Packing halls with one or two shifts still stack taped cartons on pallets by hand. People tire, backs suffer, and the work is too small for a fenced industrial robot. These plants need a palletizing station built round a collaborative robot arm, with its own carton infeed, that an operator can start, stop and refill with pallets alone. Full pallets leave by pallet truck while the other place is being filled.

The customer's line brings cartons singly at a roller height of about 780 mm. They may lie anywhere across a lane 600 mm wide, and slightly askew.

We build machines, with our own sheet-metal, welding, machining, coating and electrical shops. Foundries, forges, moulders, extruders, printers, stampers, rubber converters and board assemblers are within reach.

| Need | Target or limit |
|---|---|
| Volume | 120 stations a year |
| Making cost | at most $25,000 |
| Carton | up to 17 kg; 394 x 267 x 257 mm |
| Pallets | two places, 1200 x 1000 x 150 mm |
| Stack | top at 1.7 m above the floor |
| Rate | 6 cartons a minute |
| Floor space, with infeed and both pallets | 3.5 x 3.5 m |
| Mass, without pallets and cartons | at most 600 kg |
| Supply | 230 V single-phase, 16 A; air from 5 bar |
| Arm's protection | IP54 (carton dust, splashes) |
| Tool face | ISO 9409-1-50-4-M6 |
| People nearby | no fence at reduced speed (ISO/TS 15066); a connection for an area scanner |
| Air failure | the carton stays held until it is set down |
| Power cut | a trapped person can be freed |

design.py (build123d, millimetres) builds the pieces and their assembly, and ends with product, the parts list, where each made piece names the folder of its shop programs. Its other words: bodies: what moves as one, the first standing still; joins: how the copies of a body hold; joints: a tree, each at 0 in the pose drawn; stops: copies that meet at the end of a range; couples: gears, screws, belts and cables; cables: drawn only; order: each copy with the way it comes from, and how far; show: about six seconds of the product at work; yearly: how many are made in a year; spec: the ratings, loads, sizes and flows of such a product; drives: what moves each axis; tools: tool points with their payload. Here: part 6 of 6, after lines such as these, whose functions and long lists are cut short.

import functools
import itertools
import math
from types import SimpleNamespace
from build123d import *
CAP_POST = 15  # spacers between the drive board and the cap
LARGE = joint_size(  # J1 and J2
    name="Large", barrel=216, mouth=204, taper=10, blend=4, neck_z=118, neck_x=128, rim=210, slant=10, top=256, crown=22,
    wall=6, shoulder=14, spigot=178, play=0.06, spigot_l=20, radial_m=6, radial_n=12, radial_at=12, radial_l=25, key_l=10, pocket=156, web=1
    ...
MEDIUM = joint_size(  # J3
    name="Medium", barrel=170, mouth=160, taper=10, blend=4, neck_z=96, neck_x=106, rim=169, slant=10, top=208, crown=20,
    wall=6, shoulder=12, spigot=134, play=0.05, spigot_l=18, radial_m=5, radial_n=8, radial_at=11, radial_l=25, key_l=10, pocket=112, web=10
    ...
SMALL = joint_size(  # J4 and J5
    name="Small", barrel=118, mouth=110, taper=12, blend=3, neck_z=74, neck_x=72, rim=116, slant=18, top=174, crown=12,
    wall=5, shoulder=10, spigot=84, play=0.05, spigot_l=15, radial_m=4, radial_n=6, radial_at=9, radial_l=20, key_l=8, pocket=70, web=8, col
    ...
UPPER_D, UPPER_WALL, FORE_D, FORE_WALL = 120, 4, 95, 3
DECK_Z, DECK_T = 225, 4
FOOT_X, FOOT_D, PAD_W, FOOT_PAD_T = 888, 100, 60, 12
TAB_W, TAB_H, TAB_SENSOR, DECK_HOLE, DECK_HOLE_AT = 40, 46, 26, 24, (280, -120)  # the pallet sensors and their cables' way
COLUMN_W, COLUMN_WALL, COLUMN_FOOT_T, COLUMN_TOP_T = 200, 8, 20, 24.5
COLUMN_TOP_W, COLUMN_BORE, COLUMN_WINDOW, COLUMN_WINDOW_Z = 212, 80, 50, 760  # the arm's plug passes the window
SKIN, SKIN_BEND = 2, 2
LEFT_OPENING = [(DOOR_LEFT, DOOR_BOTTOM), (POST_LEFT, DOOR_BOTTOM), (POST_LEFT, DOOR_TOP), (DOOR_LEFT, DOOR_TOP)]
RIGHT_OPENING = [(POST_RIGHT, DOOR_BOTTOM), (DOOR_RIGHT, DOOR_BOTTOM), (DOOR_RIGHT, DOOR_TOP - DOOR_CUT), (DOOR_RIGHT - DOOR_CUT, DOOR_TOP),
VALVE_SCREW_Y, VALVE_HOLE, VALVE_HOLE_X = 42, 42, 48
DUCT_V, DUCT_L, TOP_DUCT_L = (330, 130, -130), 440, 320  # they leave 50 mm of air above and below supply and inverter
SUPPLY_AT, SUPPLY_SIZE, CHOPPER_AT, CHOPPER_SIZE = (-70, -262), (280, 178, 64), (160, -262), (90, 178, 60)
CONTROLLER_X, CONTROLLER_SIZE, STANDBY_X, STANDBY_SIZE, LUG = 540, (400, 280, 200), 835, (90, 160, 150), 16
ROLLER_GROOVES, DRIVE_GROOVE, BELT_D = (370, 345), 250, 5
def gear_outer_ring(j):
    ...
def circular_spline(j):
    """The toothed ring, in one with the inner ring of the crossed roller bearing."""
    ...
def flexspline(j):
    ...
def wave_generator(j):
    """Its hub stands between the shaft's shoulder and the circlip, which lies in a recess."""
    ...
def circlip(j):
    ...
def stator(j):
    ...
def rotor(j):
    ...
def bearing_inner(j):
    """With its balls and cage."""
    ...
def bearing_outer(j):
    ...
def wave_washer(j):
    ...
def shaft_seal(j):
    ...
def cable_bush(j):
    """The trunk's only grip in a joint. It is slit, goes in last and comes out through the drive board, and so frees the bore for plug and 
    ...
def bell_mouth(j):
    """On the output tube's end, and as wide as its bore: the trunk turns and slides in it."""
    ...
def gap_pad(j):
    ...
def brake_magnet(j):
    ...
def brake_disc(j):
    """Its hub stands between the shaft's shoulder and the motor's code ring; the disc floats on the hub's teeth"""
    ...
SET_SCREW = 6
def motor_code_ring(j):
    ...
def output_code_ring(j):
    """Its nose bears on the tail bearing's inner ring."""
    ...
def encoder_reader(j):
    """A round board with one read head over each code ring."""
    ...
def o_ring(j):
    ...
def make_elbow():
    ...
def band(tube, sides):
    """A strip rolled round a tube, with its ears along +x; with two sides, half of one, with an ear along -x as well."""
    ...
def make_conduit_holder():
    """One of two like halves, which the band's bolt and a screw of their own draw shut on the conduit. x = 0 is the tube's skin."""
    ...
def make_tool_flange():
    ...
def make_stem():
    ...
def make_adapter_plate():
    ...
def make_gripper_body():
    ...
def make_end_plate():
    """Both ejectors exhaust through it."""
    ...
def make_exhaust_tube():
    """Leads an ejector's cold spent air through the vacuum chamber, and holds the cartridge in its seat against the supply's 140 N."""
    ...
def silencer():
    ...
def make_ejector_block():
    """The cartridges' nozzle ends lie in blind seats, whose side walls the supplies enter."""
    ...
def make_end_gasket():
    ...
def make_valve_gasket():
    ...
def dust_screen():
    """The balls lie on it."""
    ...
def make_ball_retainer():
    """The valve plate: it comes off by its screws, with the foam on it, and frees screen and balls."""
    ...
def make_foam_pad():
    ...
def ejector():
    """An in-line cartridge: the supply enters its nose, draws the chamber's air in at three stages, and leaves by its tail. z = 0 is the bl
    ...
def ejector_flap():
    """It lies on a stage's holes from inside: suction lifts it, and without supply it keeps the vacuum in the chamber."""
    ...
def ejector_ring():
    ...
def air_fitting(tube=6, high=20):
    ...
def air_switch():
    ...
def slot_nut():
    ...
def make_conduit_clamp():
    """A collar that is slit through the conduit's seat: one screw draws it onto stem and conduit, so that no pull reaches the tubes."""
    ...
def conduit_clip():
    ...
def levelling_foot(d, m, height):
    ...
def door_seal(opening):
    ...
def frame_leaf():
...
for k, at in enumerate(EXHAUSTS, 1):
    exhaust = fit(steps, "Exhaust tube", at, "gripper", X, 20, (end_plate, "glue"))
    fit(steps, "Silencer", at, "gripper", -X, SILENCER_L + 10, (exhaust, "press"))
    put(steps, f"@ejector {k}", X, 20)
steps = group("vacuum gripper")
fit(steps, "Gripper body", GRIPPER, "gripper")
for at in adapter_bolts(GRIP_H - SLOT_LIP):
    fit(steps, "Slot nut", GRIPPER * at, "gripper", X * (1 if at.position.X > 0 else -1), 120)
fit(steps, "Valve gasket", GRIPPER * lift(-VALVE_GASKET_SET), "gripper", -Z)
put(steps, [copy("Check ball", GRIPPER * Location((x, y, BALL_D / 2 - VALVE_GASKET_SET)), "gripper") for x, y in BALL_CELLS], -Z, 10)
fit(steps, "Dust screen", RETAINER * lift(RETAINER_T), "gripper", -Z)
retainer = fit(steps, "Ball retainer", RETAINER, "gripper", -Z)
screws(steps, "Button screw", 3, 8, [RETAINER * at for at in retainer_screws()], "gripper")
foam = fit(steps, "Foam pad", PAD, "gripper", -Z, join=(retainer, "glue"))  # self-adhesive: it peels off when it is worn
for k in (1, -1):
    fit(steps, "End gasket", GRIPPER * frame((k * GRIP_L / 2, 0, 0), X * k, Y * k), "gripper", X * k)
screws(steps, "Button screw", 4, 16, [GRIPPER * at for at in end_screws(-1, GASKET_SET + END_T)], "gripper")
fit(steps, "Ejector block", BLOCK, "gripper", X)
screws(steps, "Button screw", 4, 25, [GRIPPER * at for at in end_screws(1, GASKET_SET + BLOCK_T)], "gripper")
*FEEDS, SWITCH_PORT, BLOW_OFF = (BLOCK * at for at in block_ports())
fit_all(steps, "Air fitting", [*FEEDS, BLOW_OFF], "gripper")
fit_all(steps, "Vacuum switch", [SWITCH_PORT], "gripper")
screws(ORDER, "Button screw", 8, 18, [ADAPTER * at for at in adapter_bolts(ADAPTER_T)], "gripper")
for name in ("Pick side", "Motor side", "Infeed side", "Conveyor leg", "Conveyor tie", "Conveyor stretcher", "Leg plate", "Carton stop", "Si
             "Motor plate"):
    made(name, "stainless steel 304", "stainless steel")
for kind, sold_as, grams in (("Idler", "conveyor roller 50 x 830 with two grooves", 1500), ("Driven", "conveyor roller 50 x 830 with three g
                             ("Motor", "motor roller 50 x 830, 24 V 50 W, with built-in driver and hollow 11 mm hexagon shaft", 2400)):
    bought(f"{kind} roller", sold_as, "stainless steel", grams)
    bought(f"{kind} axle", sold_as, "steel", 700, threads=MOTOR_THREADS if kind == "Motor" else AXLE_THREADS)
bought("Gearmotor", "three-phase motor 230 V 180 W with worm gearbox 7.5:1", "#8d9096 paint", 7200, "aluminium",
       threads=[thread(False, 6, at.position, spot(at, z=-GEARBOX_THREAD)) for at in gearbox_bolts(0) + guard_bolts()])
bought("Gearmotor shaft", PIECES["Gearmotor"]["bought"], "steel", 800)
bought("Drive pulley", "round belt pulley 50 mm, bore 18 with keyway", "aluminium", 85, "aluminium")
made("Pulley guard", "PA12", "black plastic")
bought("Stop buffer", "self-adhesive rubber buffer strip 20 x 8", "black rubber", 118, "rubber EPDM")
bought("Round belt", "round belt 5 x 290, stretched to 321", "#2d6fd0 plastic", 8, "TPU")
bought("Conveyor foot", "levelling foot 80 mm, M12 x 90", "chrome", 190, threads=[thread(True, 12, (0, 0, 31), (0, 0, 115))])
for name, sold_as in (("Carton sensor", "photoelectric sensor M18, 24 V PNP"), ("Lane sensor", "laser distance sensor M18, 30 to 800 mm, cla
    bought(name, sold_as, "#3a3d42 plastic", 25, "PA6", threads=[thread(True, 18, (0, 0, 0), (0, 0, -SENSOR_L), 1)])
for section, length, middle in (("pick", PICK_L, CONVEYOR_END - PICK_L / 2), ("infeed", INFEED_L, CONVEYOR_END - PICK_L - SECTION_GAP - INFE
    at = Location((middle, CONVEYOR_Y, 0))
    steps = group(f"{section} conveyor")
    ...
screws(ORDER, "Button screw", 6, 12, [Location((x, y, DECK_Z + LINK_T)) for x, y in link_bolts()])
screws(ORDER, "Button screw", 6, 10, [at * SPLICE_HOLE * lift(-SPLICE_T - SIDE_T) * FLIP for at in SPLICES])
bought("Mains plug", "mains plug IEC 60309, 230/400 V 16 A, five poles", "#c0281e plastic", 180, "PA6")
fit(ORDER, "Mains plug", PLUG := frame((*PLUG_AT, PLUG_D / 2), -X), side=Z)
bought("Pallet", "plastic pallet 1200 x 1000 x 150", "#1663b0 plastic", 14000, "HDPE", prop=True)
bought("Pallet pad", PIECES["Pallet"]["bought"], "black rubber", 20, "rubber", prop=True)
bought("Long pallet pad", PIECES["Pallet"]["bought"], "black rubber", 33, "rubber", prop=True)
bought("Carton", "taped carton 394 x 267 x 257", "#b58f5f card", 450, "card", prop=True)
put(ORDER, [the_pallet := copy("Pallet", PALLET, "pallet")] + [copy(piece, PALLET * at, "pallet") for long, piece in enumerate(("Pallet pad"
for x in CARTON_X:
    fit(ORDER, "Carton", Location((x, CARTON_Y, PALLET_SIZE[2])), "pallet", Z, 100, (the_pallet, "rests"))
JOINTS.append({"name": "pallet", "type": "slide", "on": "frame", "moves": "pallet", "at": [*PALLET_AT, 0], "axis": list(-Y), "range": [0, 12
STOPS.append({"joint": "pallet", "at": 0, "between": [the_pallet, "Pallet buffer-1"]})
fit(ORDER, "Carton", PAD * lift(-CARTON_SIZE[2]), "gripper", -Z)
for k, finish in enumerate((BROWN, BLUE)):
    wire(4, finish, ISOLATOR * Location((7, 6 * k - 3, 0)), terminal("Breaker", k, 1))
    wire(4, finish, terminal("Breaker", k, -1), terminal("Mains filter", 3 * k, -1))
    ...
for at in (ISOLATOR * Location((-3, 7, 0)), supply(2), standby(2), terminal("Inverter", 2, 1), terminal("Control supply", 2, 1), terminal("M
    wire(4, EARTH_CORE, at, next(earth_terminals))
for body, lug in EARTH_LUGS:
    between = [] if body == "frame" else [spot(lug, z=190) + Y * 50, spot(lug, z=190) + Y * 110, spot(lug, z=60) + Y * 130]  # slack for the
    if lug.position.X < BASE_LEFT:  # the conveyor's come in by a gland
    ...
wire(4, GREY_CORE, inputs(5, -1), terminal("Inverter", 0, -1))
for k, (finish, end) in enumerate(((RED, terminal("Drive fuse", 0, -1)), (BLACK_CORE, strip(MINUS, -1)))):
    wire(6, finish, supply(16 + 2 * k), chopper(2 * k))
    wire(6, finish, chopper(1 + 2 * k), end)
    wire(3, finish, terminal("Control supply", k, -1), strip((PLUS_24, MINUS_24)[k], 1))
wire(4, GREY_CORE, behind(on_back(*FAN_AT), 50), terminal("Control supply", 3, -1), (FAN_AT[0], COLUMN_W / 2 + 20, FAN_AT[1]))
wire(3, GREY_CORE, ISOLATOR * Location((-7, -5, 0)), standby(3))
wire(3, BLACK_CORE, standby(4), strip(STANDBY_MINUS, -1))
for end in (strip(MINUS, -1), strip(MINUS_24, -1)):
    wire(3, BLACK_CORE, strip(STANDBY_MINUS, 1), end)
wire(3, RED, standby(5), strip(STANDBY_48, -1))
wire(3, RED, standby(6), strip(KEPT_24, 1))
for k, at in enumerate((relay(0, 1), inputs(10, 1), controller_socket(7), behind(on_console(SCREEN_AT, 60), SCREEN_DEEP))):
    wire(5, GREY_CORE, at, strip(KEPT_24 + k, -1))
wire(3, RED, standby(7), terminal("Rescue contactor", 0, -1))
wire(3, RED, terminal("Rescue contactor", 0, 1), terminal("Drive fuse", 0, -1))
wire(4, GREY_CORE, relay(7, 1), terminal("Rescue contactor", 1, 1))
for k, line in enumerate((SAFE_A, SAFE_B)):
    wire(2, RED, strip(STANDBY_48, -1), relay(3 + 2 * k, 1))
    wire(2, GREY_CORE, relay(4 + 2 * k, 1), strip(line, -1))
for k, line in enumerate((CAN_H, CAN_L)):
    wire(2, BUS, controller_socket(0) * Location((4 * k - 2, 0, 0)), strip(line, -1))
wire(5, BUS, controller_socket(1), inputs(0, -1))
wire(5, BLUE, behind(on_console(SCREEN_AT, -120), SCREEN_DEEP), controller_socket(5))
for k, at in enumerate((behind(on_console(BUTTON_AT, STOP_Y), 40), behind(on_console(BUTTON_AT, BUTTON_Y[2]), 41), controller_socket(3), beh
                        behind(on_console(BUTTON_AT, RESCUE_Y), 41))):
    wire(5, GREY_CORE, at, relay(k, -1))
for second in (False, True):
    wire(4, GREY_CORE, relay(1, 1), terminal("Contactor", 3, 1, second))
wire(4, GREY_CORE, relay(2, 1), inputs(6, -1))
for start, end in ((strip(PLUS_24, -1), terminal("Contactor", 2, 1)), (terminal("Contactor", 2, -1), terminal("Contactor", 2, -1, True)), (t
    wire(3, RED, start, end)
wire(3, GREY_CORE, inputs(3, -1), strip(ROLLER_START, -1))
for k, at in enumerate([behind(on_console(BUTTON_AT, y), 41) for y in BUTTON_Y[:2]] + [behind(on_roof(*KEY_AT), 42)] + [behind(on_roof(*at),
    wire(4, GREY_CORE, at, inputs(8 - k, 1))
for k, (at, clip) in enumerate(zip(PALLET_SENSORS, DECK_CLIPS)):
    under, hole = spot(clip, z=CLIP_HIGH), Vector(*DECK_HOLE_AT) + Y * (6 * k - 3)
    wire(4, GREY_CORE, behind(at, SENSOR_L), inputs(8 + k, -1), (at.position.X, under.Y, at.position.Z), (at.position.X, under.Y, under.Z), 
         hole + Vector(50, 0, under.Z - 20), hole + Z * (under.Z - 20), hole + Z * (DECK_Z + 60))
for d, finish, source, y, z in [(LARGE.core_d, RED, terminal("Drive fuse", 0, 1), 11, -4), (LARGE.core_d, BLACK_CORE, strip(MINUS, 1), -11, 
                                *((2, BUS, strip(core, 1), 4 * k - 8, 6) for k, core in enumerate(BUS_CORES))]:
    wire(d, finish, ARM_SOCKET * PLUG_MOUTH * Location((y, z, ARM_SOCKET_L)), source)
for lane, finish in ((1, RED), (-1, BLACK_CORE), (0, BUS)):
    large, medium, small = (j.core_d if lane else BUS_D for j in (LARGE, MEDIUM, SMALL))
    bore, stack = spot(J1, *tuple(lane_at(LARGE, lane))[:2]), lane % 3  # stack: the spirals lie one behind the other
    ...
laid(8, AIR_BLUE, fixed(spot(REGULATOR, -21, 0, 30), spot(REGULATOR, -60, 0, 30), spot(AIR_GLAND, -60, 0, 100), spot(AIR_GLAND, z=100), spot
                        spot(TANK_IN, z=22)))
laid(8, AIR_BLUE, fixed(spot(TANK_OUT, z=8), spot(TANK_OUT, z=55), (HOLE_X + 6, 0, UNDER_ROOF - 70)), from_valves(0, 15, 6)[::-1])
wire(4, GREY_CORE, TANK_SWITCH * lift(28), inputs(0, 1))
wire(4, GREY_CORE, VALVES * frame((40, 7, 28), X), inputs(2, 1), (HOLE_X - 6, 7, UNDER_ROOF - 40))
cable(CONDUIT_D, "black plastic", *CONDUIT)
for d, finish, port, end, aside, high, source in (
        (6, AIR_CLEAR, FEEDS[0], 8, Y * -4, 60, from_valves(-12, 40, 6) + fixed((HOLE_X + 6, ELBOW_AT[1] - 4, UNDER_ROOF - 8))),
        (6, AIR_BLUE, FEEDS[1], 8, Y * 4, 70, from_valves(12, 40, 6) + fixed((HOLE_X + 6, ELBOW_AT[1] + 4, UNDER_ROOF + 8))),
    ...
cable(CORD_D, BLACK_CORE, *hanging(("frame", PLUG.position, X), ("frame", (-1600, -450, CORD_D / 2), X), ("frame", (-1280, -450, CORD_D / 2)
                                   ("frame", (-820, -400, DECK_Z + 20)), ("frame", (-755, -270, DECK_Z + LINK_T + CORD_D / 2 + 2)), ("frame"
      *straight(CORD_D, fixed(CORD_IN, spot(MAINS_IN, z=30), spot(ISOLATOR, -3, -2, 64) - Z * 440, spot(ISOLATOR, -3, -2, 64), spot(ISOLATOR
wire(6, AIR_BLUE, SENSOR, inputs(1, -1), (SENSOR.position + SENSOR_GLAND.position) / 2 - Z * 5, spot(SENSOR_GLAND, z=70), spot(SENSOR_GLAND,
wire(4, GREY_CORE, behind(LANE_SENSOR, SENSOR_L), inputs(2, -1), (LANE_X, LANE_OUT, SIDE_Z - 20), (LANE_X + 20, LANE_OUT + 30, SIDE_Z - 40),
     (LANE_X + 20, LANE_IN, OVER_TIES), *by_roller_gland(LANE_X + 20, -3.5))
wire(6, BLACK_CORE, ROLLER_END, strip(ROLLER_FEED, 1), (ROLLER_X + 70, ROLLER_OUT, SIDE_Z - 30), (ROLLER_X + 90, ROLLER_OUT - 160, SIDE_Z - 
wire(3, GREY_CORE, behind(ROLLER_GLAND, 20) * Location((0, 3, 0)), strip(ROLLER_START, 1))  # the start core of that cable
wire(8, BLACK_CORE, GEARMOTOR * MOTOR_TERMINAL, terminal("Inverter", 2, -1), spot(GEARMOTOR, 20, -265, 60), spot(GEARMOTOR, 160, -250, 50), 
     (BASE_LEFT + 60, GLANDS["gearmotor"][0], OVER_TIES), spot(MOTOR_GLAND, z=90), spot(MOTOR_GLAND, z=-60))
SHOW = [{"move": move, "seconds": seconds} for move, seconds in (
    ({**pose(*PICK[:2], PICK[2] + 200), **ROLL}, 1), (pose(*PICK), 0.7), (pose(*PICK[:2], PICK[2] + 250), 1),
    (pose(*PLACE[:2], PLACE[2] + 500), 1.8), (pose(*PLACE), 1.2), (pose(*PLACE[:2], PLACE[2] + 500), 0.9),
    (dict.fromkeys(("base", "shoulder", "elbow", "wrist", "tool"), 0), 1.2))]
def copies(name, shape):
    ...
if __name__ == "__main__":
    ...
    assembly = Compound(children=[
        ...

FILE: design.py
        *copies("Conduit holder", make_conduit_holder()),  # Conduit holder
        *copies("Shoulder flare", make_shoulder_flare()),  # Shoulder flare
        *copies("Elbow flare", make_elbow_flare()),  # Elbow flare
        *copies("Medium rotor shaft", make_medium_rotor_shaft()),  # Medium rotor shaft
        *copies("Medium motor sleeve", make_medium_motor_sleeve()),  # Medium motor sleeve
        *copies("Medium rear flange", make_medium_rear_flange()),  # Medium rear flange
        *copies("Medium output flange", make_medium_output_flange()),  # Medium output flange
        *copies("Medium output tube", make_medium_output_tube()),  # Medium output tube
        *copies("Medium housing", make_medium_housing()),  # Medium housing
        *copies("Medium drive carrier", make_medium_drive_carrier()),  # Medium drive carrier
        *copies("Medium drive", make_medium_drive()),  # Medium drive
        *copies("Medium cap gasket", make_medium_cap_gasket()),  # Medium cap gasket
        *copies("Medium cap", make_medium_cap()),  # Medium cap
        *copies("Elbow", make_elbow()),  # Elbow
        *copies("Forearm tube", make_forearm_tube()),  # Forearm tube
        *copies("Forearm flare", make_forearm_flare()),  # Forearm flare
        *copies("Wrist flare", make_wrist_flare()),  # Wrist flare
        *copies("Small rotor shaft", make_small_rotor_shaft()),  # Small rotor shaft
        *copies("Small motor sleeve", make_small_motor_sleeve()),  # Small motor sleeve
        *copies("Small rear flange", make_small_rear_flange()),  # Small rear flange
        *copies("Small output flange", make_small_output_flange()),  # Small output flange
        *copies("Small output tube", make_small_output_tube()),  # Small output tube
        *copies("Small housing", make_small_housing()),  # Small housing
        *copies("Small drive carrier", make_small_drive_carrier()),  # Small drive carrier
        *copies("Small drive", make_small_drive()),  # Small drive
        *copies("Small cap gasket", make_small_cap_gasket()),  # Small cap gasket
        *copies("Small cap", make_small_cap()),  # Small cap
        *copies("Tool flange", make_tool_flange()),  # Tool flange
        *copies("Stem", make_stem()),  # Stem
        *copies("Adapter plate", make_adapter_plate()),  # Adapter plate
        *copies("Gripper body", make_gripper_body()),  # Gripper body
        *copies("Ball retainer", make_ball_retainer()),  # Ball retainer
        *copies("Foam pad", make_foam_pad()),  # Foam pad
        *copies("Valve gasket", make_valve_gasket()),  # Valve gasket
        *copies("Exhaust tube", make_exhaust_tube()),  # Exhaust tube
        *copies("Conduit clamp", make_conduit_clamp()),  # Conduit clamp
        *copies("End gasket", make_end_gasket()),  # End gasket
        *copies("Ejector block", make_ejector_block()),  # Ejector block
        *copies("End plate", make_end_plate()),  # End plate
        *copies("Conveyor tie", make_conveyor_tie()),  # Conveyor tie
        *copies("Conveyor leg", make_conveyor_leg()),  # Conveyor leg
        *copies("Leg plate", make_leg_plate()),  # Leg plate
        *copies("Pick side", make_pick_side()),  # Pick side
        *copies("Motor side", make_motor_side()),  # Motor side
        *copies("Lane tab", make_lane_tab()),  # Lane tab
        *copies("Carton stop", make_carton_stop()),  # Carton stop
        *copies("Infeed side", make_infeed_side()),  # Infeed side
        *copies("Side guide", make_side_guide()),  # Side guide
        *copies("Belt cover", make_belt_cover()),  # Belt cover
        *copies("Splice plate", make_splice_plate()),  # Splice plate
        *copies("Base link", make_base_link()),  # Base link
        *copies("Conveyor stretcher", make_conveyor_stretcher()),  # Conveyor stretcher
        *copies("Motor plate", make_motor_plate()),  # Motor plate
        *copies("Pulley guard", make_pulley_guard()),  # Pulley guard
        *copies("Earth stud", earth_stud()),  # Earth stud
        *copies("Stainless earth stud", earth_stud()),  # Stainless earth stud
        *copies("Earth lug", earth_lug()),  # Earth lug
        *copies("Lock washer", lock_washer()),  # Lock washer
        *copies("Levelling foot", levelling_foot(FOOT_D, 20, 125)),  # Levelling foot
        *copies("Column grommet", grommet(COLUMN_WINDOW, COLUMN_WALL, LARGE.bundle)),  # Column grommet
        *copies("Arm socket", arm_socket()),  # Arm socket
        *copies("Arm plug", arm_plug()),  # Arm plug
        *copies("Deck grommet", grommet(DECK_HOLE, DECK_T)),  # Deck grommet
        *copies("Cable clip", cable_clip()),  # Cable clip
        *copies("Roof seal", roof_seal()),  # Roof seal
        *copies("Robot controller", controller()),  # Robot controller
        *copies("Standby supply", panel_unit(STANDBY_SIZE, 6)),  # Standby supply
        *copies("Touch panel", touch_panel()),  # Touch panel
        *copies("Touch glass", touch_glass()),  # Touch glass
        *copies("Stop legend", stop_legend()),  # Stop legend
        *copies("Stop button", stop_button()),  # Stop button
        *copies("Ring nut M22", ring_nut(22)),  # Ring nut M22
        *copies("Start button", push_button()),  # Start button
        *copies("Pause button", push_button()),  # Pause button
        *copies("Reset button", push_button()),  # Reset button
        *copies("Rescue button", push_button()),  # Rescue button
        *copies("Lamp base", lamp_base()),  # Lamp base
        *copies("Green dome", lamp_dome()),  # Green dome
        *copies("Clear dome", lamp_dome()),  # Clear dome
        *copies("Orange lamp", orange_lamp()),  # Orange lamp
        *copies("Key switch", key_switch()),  # Key switch
        *copies("Conduit elbow", conduit_elbow()),  # Conduit elbow
        *copies("Ring nut M32", ring_nut(32)),  # Ring nut M32
        *copies("Isolator", isolator()),  # Isolator
        *copies("Scanner socket", scanner_socket()),  # Scanner socket
        *copies("Cable gland", gland()),  # Cable gland
        *copies("Ring nut M20", ring_nut(20)),  # Ring nut M20
        *copies("Filter fan", vent(50, True)),  # Filter fan
        *copies("Outlet filter", vent(20, False)),  # Outlet filter
        *copies("Air regulator", regulator()),  # Air regulator
        *copies("Air reservoir", reservoir()),  # Air reservoir
        *copies("Non-return valve", air_fitting(8, 34)),  # Non-return valve
        *copies("Reservoir fitting", air_fitting(8)),  # Reservoir fitting
        *copies("Pressure switch", air_switch()),  # Pressure switch
        *copies("Roof grommet", grommet(VALVE_HOLE, 2 * SKIN)),  # Roof grommet
        *copies("Valve island", valve_island()),  # Valve island
        *copies("Upright duct", upright_duct()),  # Upright duct
        *copies("Cross duct", duct(DUCT_L)),  # Cross duct
        *copies("Top duct", duct(TOP_DUCT_L)),  # Top duct
        *copies("Mounting rail", din_rail()),  # Mounting rail
        *copies("Drive supply", panel_unit(SUPPLY_SIZE)),  # Drive supply
        *copies("Brake chopper", panel_unit(CHOPPER_SIZE)),  # Brake chopper
        *copies("Breaker", din_device(*DEVICES["Breaker"][3:7])),  # Breaker
        *copies("Mains filter", din_device(*DEVICES["Mains filter"][3:7])),  # Mains filter
        *copies("Contactor", din_device(*DEVICES["Contactor"][3:7])),  # Contactor
        *copies("Control supply", din_device(*DEVICES["Control supply"][3:7])),  # Control supply
        *copies("Rescue contactor", din_device(*DEVICES["Rescue contactor"][3:7])),  # Rescue contactor
        *copies("Inverter", din_device(*DEVICES["Inverter"][3:7])),  # Inverter
        *copies("Safety relay", din_device(*DEVICES["Safety relay"][3:7])),  # Safety relay
        *copies("Input module", din_device(*DEVICES["Input module"][3:7])),  # Input module
        *copies("Drive fuse", din_device(*DEVICES["Drive fuse"][3:7])),  # Drive fuse
        *copies("Terminal strip", din_device(*DEVICES["Terminal strip"][3:7])),  # Terminal strip
        *copies("Left door seal", door_seal(LEFT_OPENING)),  # Left door seal
        *copies("Door pull", door_pull()),  # Door pull
        *copies("Lock housing", lock_housing()),  # Lock housing
        *copies("Lock insert", lock_insert()),  # Lock insert
        *copies("Lock cam", lock_cam()),  # Lock cam
        *copies("Frame leaf", frame_leaf()),  # Frame leaf
        *copies("Door leaf", door_leaf()),  # Door leaf
        *copies("Right door seal", door_seal(RIGHT_OPENING)),  # Right door seal
        *copies("Large rotor", rotor(LARGE)),  # Large rotor
        *copies("Large tail bearing inner ring", bearing_inner(LARGE.tail)),  # Large tail bearing inner ring
        *copies("Large tail bearing outer ring", bearing_outer(LARGE.tail)),  # Large tail bearing outer ring
        *copies("Large circlip", circlip(LARGE)),  # Large circlip
        *copies("Large cable bush", cable_bush(LARGE)),  # Large cable bush
        *copies("Large bell mouth", bell_mouth(LARGE)),  # Large bell mouth
        *copies("Large gap pad", gap_pad(LARGE)),  # Large gap pad
        *copies("Large bearing inner ring", bearing_inner(LARGE)),  # Large bearing inner ring
        *copies("Large bearing outer ring", bearing_outer(LARGE)),  # Large bearing outer ring
        *copies("Large stator", stator(LARGE)),  # Large stator
        *copies("Large shaft seal", shaft_seal(LARGE)),  # Large shaft seal
        *copies("Large wave washer", wave_washer(LARGE)),  # Large wave washer
        *copies("Large brake magnet", brake_magnet(LARGE)),  # Large brake magnet
        *copies("Large brake disc", brake_disc(LARGE)),  # Large brake disc
        *copies("Large motor code ring", motor_code_ring(LARGE)),  # Large motor code ring
        *copies("Large wave generator", wave_generator(LARGE)),  # Large wave generator
        *copies("Large flexspline", flexspline(LARGE)),  # Large flexspline
        *copies("Large gear bearing ring", gear_outer_ring(LARGE)),  # Large gear bearing ring
        *copies("Large circular spline", circular_spline(LARGE)),  # Large circular spline
        *copies("Large output code ring", output_code_ring(LARGE)),  # Large output code ring
        *copies("Large encoder reader", encoder_reader(LARGE)),  # Large encoder reader
        *copies("Spacer M3x15", spacer(CAP_POST)),  # Spacer M3x15
        *copies("Upper band", band(UPPER_D, 1)),  # Upper band
        *copies("Medium rotor", rotor(MEDIUM)),  # Medium rotor
        *copies("Medium tail bearing inner ring", bearing_inner(MEDIUM.tail)),  # Medium tail bearing inner ring
        *copies("Medium tail bearing outer ring", bearing_outer(MEDIUM.tail)),  # Medium tail bearing outer ring
        *copies("Medium circlip", circlip(MEDIUM)),  # Medium circlip
        *copies("Medium cable bush", cable_bush(MEDIUM)),  # Medium cable bush
        *copies("Medium bell mouth", bell_mouth(MEDIUM)),  # Medium bell mouth
        *copies("Medium gap pad", gap_pad(MEDIUM)),  # Medium gap pad
        *copies("Medium bearing inner ring", bearing_inner(MEDIUM)),  # Medium bearing inner ring
        *copies("Medium bearing outer ring", bearing_outer(MEDIUM)),  # Medium bearing outer ring
        *copies("Medium stator", stator(MEDIUM)),  # Medium stator
        *copies("Medium shaft seal", shaft_seal(MEDIUM)),  # Medium shaft seal
        *copies("Medium wave washer", wave_washer(MEDIUM)),  # Medium wave washer
        *copies("Medium brake magnet", brake_magnet(MEDIUM)),  # Medium brake magnet
        *copies("Medium brake disc", brake_disc(MEDIUM)),  # Medium brake disc
        *copies("Medium motor code ring", motor_code_ring(MEDIUM)),  # Medium motor code ring
        *copies("Medium wave generator", wave_generator(MEDIUM)),  # Medium wave generator
        *copies("Medium flexspline", flexspline(MEDIUM)),  # Medium flexspline
        *copies("Medium gear bearing ring", gear_outer_ring(MEDIUM)),  # Medium gear bearing ring
        *copies("Medium circular spline", circular_spline(MEDIUM)),  # Medium circular spline
        *copies("Medium output code ring", output_code_ring(MEDIUM)),  # Medium output code ring
        *copies("Medium encoder reader", encoder_reader(MEDIUM)),  # Medium encoder reader
        *copies("Forearm band", band(FORE_D, 2)),  # Forearm band
        *copies("Small rotor", rotor(SMALL)),  # Small rotor
        *copies("Small tail bearing inner ring", bearing_inner(SMALL.tail)),  # Small tail bearing inner ring
        *copies("Small tail bearing outer ring", bearing_outer(SMALL.tail)),  # Small tail bearing outer ring
        *copies("Small circlip", circlip(SMALL)),  # Small circlip
        *copies("Small cable bush", cable_bush(SMALL)),  # Small cable bush
        *copies("Small bell mouth", bell_mouth(SMALL)),  # Small bell mouth
        *copies("Small bearing inner ring", bearing_inner(SMALL)),  # Small bearing inner ring
        *copies("Small bearing outer ring", bearing_outer(SMALL)),  # Small bearing outer ring
        *copies("Small stator", stator(SMALL)),  # Small stator
        *copies("Small shaft seal", shaft_seal(SMALL)),  # Small shaft seal
        *copies("Small wave washer", wave_washer(SMALL)),  # Small wave washer
        *copies("Small brake magnet", brake_magnet(SMALL)),  # Small brake magnet
        *copies("Small brake disc", brake_disc(SMALL)),  # Small brake disc
        *copies("Small motor code ring", motor_code_ring(SMALL)),  # Small motor code ring
        *copies("Small wave generator", wave_generator(SMALL)),  # Small wave generator
        *copies("Small flexspline", flexspline(SMALL)),  # Small flexspline
        *copies("Small gear bearing ring", gear_outer_ring(SMALL)),  # Small gear bearing ring
        *copies("Small circular spline", circular_spline(SMALL)),  # Small circular spline
        *copies("Small output code ring", output_code_ring(SMALL)),  # Small output code ring
        *copies("Small encoder reader", encoder_reader(SMALL)),  # Small encoder reader
        *copies("Conduit clip", conduit_clip()),  # Conduit clip
        *copies("Ejector", ejector()),  # Ejector
        *copies("Ejector flap", ejector_flap()),  # Ejector flap
        *copies("Silencer", silencer()),  # Silencer
        *copies("Dust screen", dust_screen()),  # Dust screen
        *copies("Slot nut", slot_nut()),  # Slot nut
        *copies("Check ball", ball()),  # Check ball
        *copies("Air fitting", air_fitting()),  # Air fitting
        *copies("Vacuum switch", air_switch()),  # Vacuum switch

        *copies("Stop buffer", stop_buffer()),  # Stop buffer
        *copies("Carton sensor", sensor()),  # Carton sensor
        *copies("Lane sensor", sensor()),  # Lane sensor
        *copies("Pallet sensor", sensor()),  # Pallet sensor
        *copies("Ring nut M18", ring_nut(18)),  # Ring nut M18
        *copies("Conveyor foot", levelling_foot(80, 12, 115)),  # Conveyor foot
        *copies("Motor axle", motor_axle()),  # Motor axle
        *copies("Motor roller", roller_shell()),  # Motor roller
        *copies("Idler axle", roller_axle()),  # Idler axle
        *copies("Idler roller", roller_shell()),  # Idler roller
        *copies("Round belt", round_belt()),  # Round belt
        *copies("Gearmotor", gearmotor()),  # Gearmotor
        *copies("Gearmotor shaft", gearmotor_shaft()),  # Gearmotor shaft
        *copies("Drive pulley", drive_pulley()),  # Drive pulley
        *copies("Driven axle", roller_axle()),  # Driven axle
        *copies("Driven roller", roller_shell(DRIVE_GROOVE)),  # Driven roller
        *copies("Mains plug", mains_plug()),  # Mains plug
        *copies("Pallet", pallet()),  # Pallet
        *copies("Pallet pad", pallet_pad(False)),  # Pallet pad
        *copies("Long pallet pad", pallet_pad(True)),  # Long pallet pad
        *copies("Carton", carton()),  # Carton
        *copies("Clinch nut M6", clinch_nut(6)),  # Clinch nut M6
        *copies("Nut M6", nut(6)),  # Nut M6
        *copies("Nut M20", nut(20)),  # Nut M20
        *copies("Washer M16", washer()),  # Washer M16
        *copies("Hex bolt M16x45", hex_bolt(16, 45)),  # Hex bolt M16x45
        *copies("Dowel 8x20", dowel(8, 20)),  # Dowel 8x20
        *copies("Cap screw M6x12", cap_screw(6, 12)),  # Cap screw M6x12
        *copies("Clinch nut M4", clinch_nut(4)),  # Clinch nut M4
        *copies("Standoff M6x22", standoff()),  # Standoff M6x22
        *copies("Button screw M4x6", button_screw(4, 6)),  # Button screw M4x6
        *copies("Button screw M4x8", button_screw(4, 8)),  # Button screw M4x8
        *copies("Button screw M6x12", button_screw(6, 12)),  # Button screw M6x12
        *copies("Cap screw M4x14", cap_screw(4, 14)),  # Cap screw M4x14
        *copies("Button screw M6x10", button_screw(6, 10)),  # Button screw M6x10
        *copies("Button screw M5x10", button_screw(5, 10)),  # Button screw M5x10
        *copies("Sunk screw M4x10", sunk_screw(4, 10)),  # Sunk screw M4x10
        *copies("Black cap screw M16x45", cap_screw(16, 45)),  # Black cap screw M16x45
        *copies("Cap screw M4x25", cap_screw(4, 25)),  # Cap screw M4x25
        *copies("Cap screw M4x35", cap_screw(4, 35)),  # Cap screw M4x35
        *copies("Large O-ring", o_ring(LARGE)),  # Large O-ring
        *copies("Cap screw M6x55", cap_screw(6, 55)),  # Cap screw M6x55
        *copies("Cap screw M8x25", cap_screw(8, 25)),  # Cap screw M8x25
        *copies("Black cap screw M3x8", cap_screw(3, 8)),  # Black cap screw M3x8
        *copies("Sunk screw M6x20", sunk_screw(6, 20)),  # Sunk screw M6x20
        *copies("Sunk screw M6x25", sunk_screw(6, 25)),  # Sunk screw M6x25
        *copies("Cap screw M5x16", cap_screw(5, 16)),  # Cap screw M5x16
        *copies("Nut M5", nut(5)),  # Nut M5
        *copies("Black button screw M4x12", button_screw(4, 12)),  # Black button screw M4x12
        *copies("Medium O-ring", o_ring(MEDIUM)),  # Medium O-ring
        *copies("Cap screw M5x45", cap_screw(5, 45)),  # Cap screw M5x45
        *copies("Cap screw M5x20", cap_screw(5, 20)),  # Cap screw M5x20
        *copies("Sunk screw M5x25", sunk_screw(5, 25)),  # Sunk screw M5x25
        *copies("Black button screw M3x10", button_screw(3, 10)),  # Black button screw M3x10
        *copies("Cap screw M3x20", cap_screw(3, 20)),  # Cap screw M3x20
        *copies("Cap screw M3x25", cap_screw(3, 25)),  # Cap screw M3x25
        *copies("Small O-ring", o_ring(SMALL)),  # Small O-ring
        *copies("Cap screw M3x35", cap_screw(3, 35)),  # Cap screw M3x35
        *copies("Cap screw M3x16", cap_screw(3, 16)),  # Cap screw M3x16
        *copies("Sunk screw M4x20", sunk_screw(4, 20)),  # Sunk screw M4x20
        *copies("Sunk screw M4x16", sunk_screw(4, 16)),  # Sunk screw M4x16
        *copies("Dowel 6x16", dowel(6, 16)),  # Dowel 6x16
        *copies("Dowel 6x10", dowel(6, 10)),  # Dowel 6x10
        *copies("Dowel 5x10", dowel(5, 10)),  # Dowel 5x10
        *copies("Dowel 4x8", dowel(4, 8)),  # Dowel 4x8
        *copies("Set screw M3x6", set_screw(3, SET_SCREW)),  # Set screw M3x6
        *copies("Cap screw M3x6", cap_screw(3, 6)),  # Cap screw M3x6
        *copies("Cap screw M3x12", cap_screw(3, 12)),  # Cap screw M3x12
        *copies("Cap screw M4x12", cap_screw(4, 12)),  # Cap screw M4x12
        *copies("Cap screw M6x20", cap_screw(6, 20)),  # Cap screw M6x20
        *copies("Sunk screw M5x16", sunk_screw(5, 16)),  # Sunk screw M5x16
        *copies("Ejector ring", ejector_ring()),  # Ejector ring
        *copies("Button screw M4x25", button_screw(4, 25)),  # Button screw M4x25
        *copies("Button screw M4x16", button_screw(4, 16)),  # Button screw M4x16
        *copies("Button screw M8x18", button_screw(8, 18)),  # Button screw M8x18
        *copies("Nut M12", nut(12)),  # Nut M12
        *copies("Washer M12", axle_washer()),  # Washer M12
        *copies("Thin nut M12x1", nut(12, AXLE_NUT)),  # Thin nut M12x1
        *copies("Nut M3", nut(3)),  # Nut M3
        *copies("Cap screw M3x10", cap_screw(3, 10)),  # Cap screw M3x10
        *copies("Button screw M3x8", button_screw(3, 8)),  # Button screw M3x8
        *copies("Black button screw M6x16", button_screw(6, 16)),  # Black button screw M6x16
    ])

product = {
    "name": "Cobot palletizing station",
    "yearly": 120,
    "pieces": PIECES,
    "bodies": BODIES,
    "joins": JOINS,
    "joints": JOINTS,
    "stops": STOPS,
    "couples": COUPLES,
    "drives": DRIVES,
    "tools": [{"on": foam, "at": list(PAD.position), "payload_kg": 17}],  # stem and gripper add 3.1 kg, the tool plumb; tilted level, elbow and wrist are over their rated torque, under their peak
    # Rails:
    #   230 V 16 A: plug, cord, isolator, breaker, filter; from there to the 24 V and standby supplies, and through two contactors in series to the 48 V supply and the gearmotor's inverter.
    #   Earth: from the cord to the terminal strip, and from there to the panel, the filter, the three supplies, the inverter, and a stud each on deck, column, cabinet, both doors and both conveyor sections.
    #   48 V 62 A: drive supply, brake chopper, 63 A breaker, then red and black PTFE cores on ring lugs up the column and from drive to drive: 10 mm2 to base and shoulder,
    #       4 mm2 behind the shoulder's 30 A fuse to the elbow, and 1.5 mm2 behind the elbow's 15 A fuse to wrist and tool. Each drive makes its own 12 V and 3.3 V.
    #   48 V 1.5 A standby, from the battery-backed supply: its own terminal and core of the bus cable. It keeps the drives' controllers and encoders alive through a stop or a power cut.
    #   48 V 8 A rescue, from the same supply: through the rescue contactor and the 63 A breaker to the drives. Shoulder, elbow and five open brakes take about 300 W to hold a full load.
    #   24 V 5 A, from the same supply: fuse terminals, and grey cables to controller, touch panel, safety relay and I/O module. The isolator's auxiliary contact switches the battery off.
    #   24 V 10 A: control supply; to the fan, and through the third poles of both contactors to the motor roller.
    # Each joint's drive takes its motor (three orange cores), its brake (red lead, closed without power, behind two transistors in series) and both encoders (grey lead).
    # The bus cable (violet) has five cores, each from a terminal of its own by the arm's plug: CAN high and low, standby, and two safe-torque-off lines. It ends at the tool's drive, whose terminator is switched in.
    # A second chip on each drive watches currents and both encoders, limits force, speed and the joint's range, and cuts the gate supply; past an end of the range it allows only the way back. Software stops keep within the rated torque.
    # The safety relay takes the stop button's two contacts, reset, the controller's two safe outputs, the scanner socket and the rescue button. Once the arm has slowed, it drops the safe-torque-off lines
    # and both contactors, which cuts all seven drives and closes the brakes.
    # To free a person, after a stop or in a power cut, the rescue button on the console is held: the relay closes the rescue contactor and both lines, the motors take the load before the brakes open,
    # and the tool rises at 20 mm/s, or goes the way chosen on the touch panel. Let go, the brakes close. No brake opens without its motor.
    # The I/O module takes the relay's state, start, pause, key switch, the carton, lane and pallet sensors and the pressure and vacuum switches, works the lamps and the three valves, and starts motor roller and inverter.
    # The ejectors' valves are open and the blow-off's is shut without power, so the carton stays held; if the air fails, the arm sets it down on the reservoir's. If one tube fails, that ejector's flaps shut.
    "cables": CABLES,
    "order": ORDER,
    "show": SHOW,
    "spec": {
        "grams": 450000,
        "volts": 230, "watts": 3000,
        "ip": 54,  # the arm's; the cabinet stands on the deck without a seal
        "flows": [{"of": "air", "bar": 5, "in": list(spot(port, z=2)), "out": list(spot(exhaust, z=2)), "bore": 2} for port, exhaust in zip(FEEDS, EXHAUSTS)],
        "mates": [[tool_flange, "PCD 50"]],
    },
}
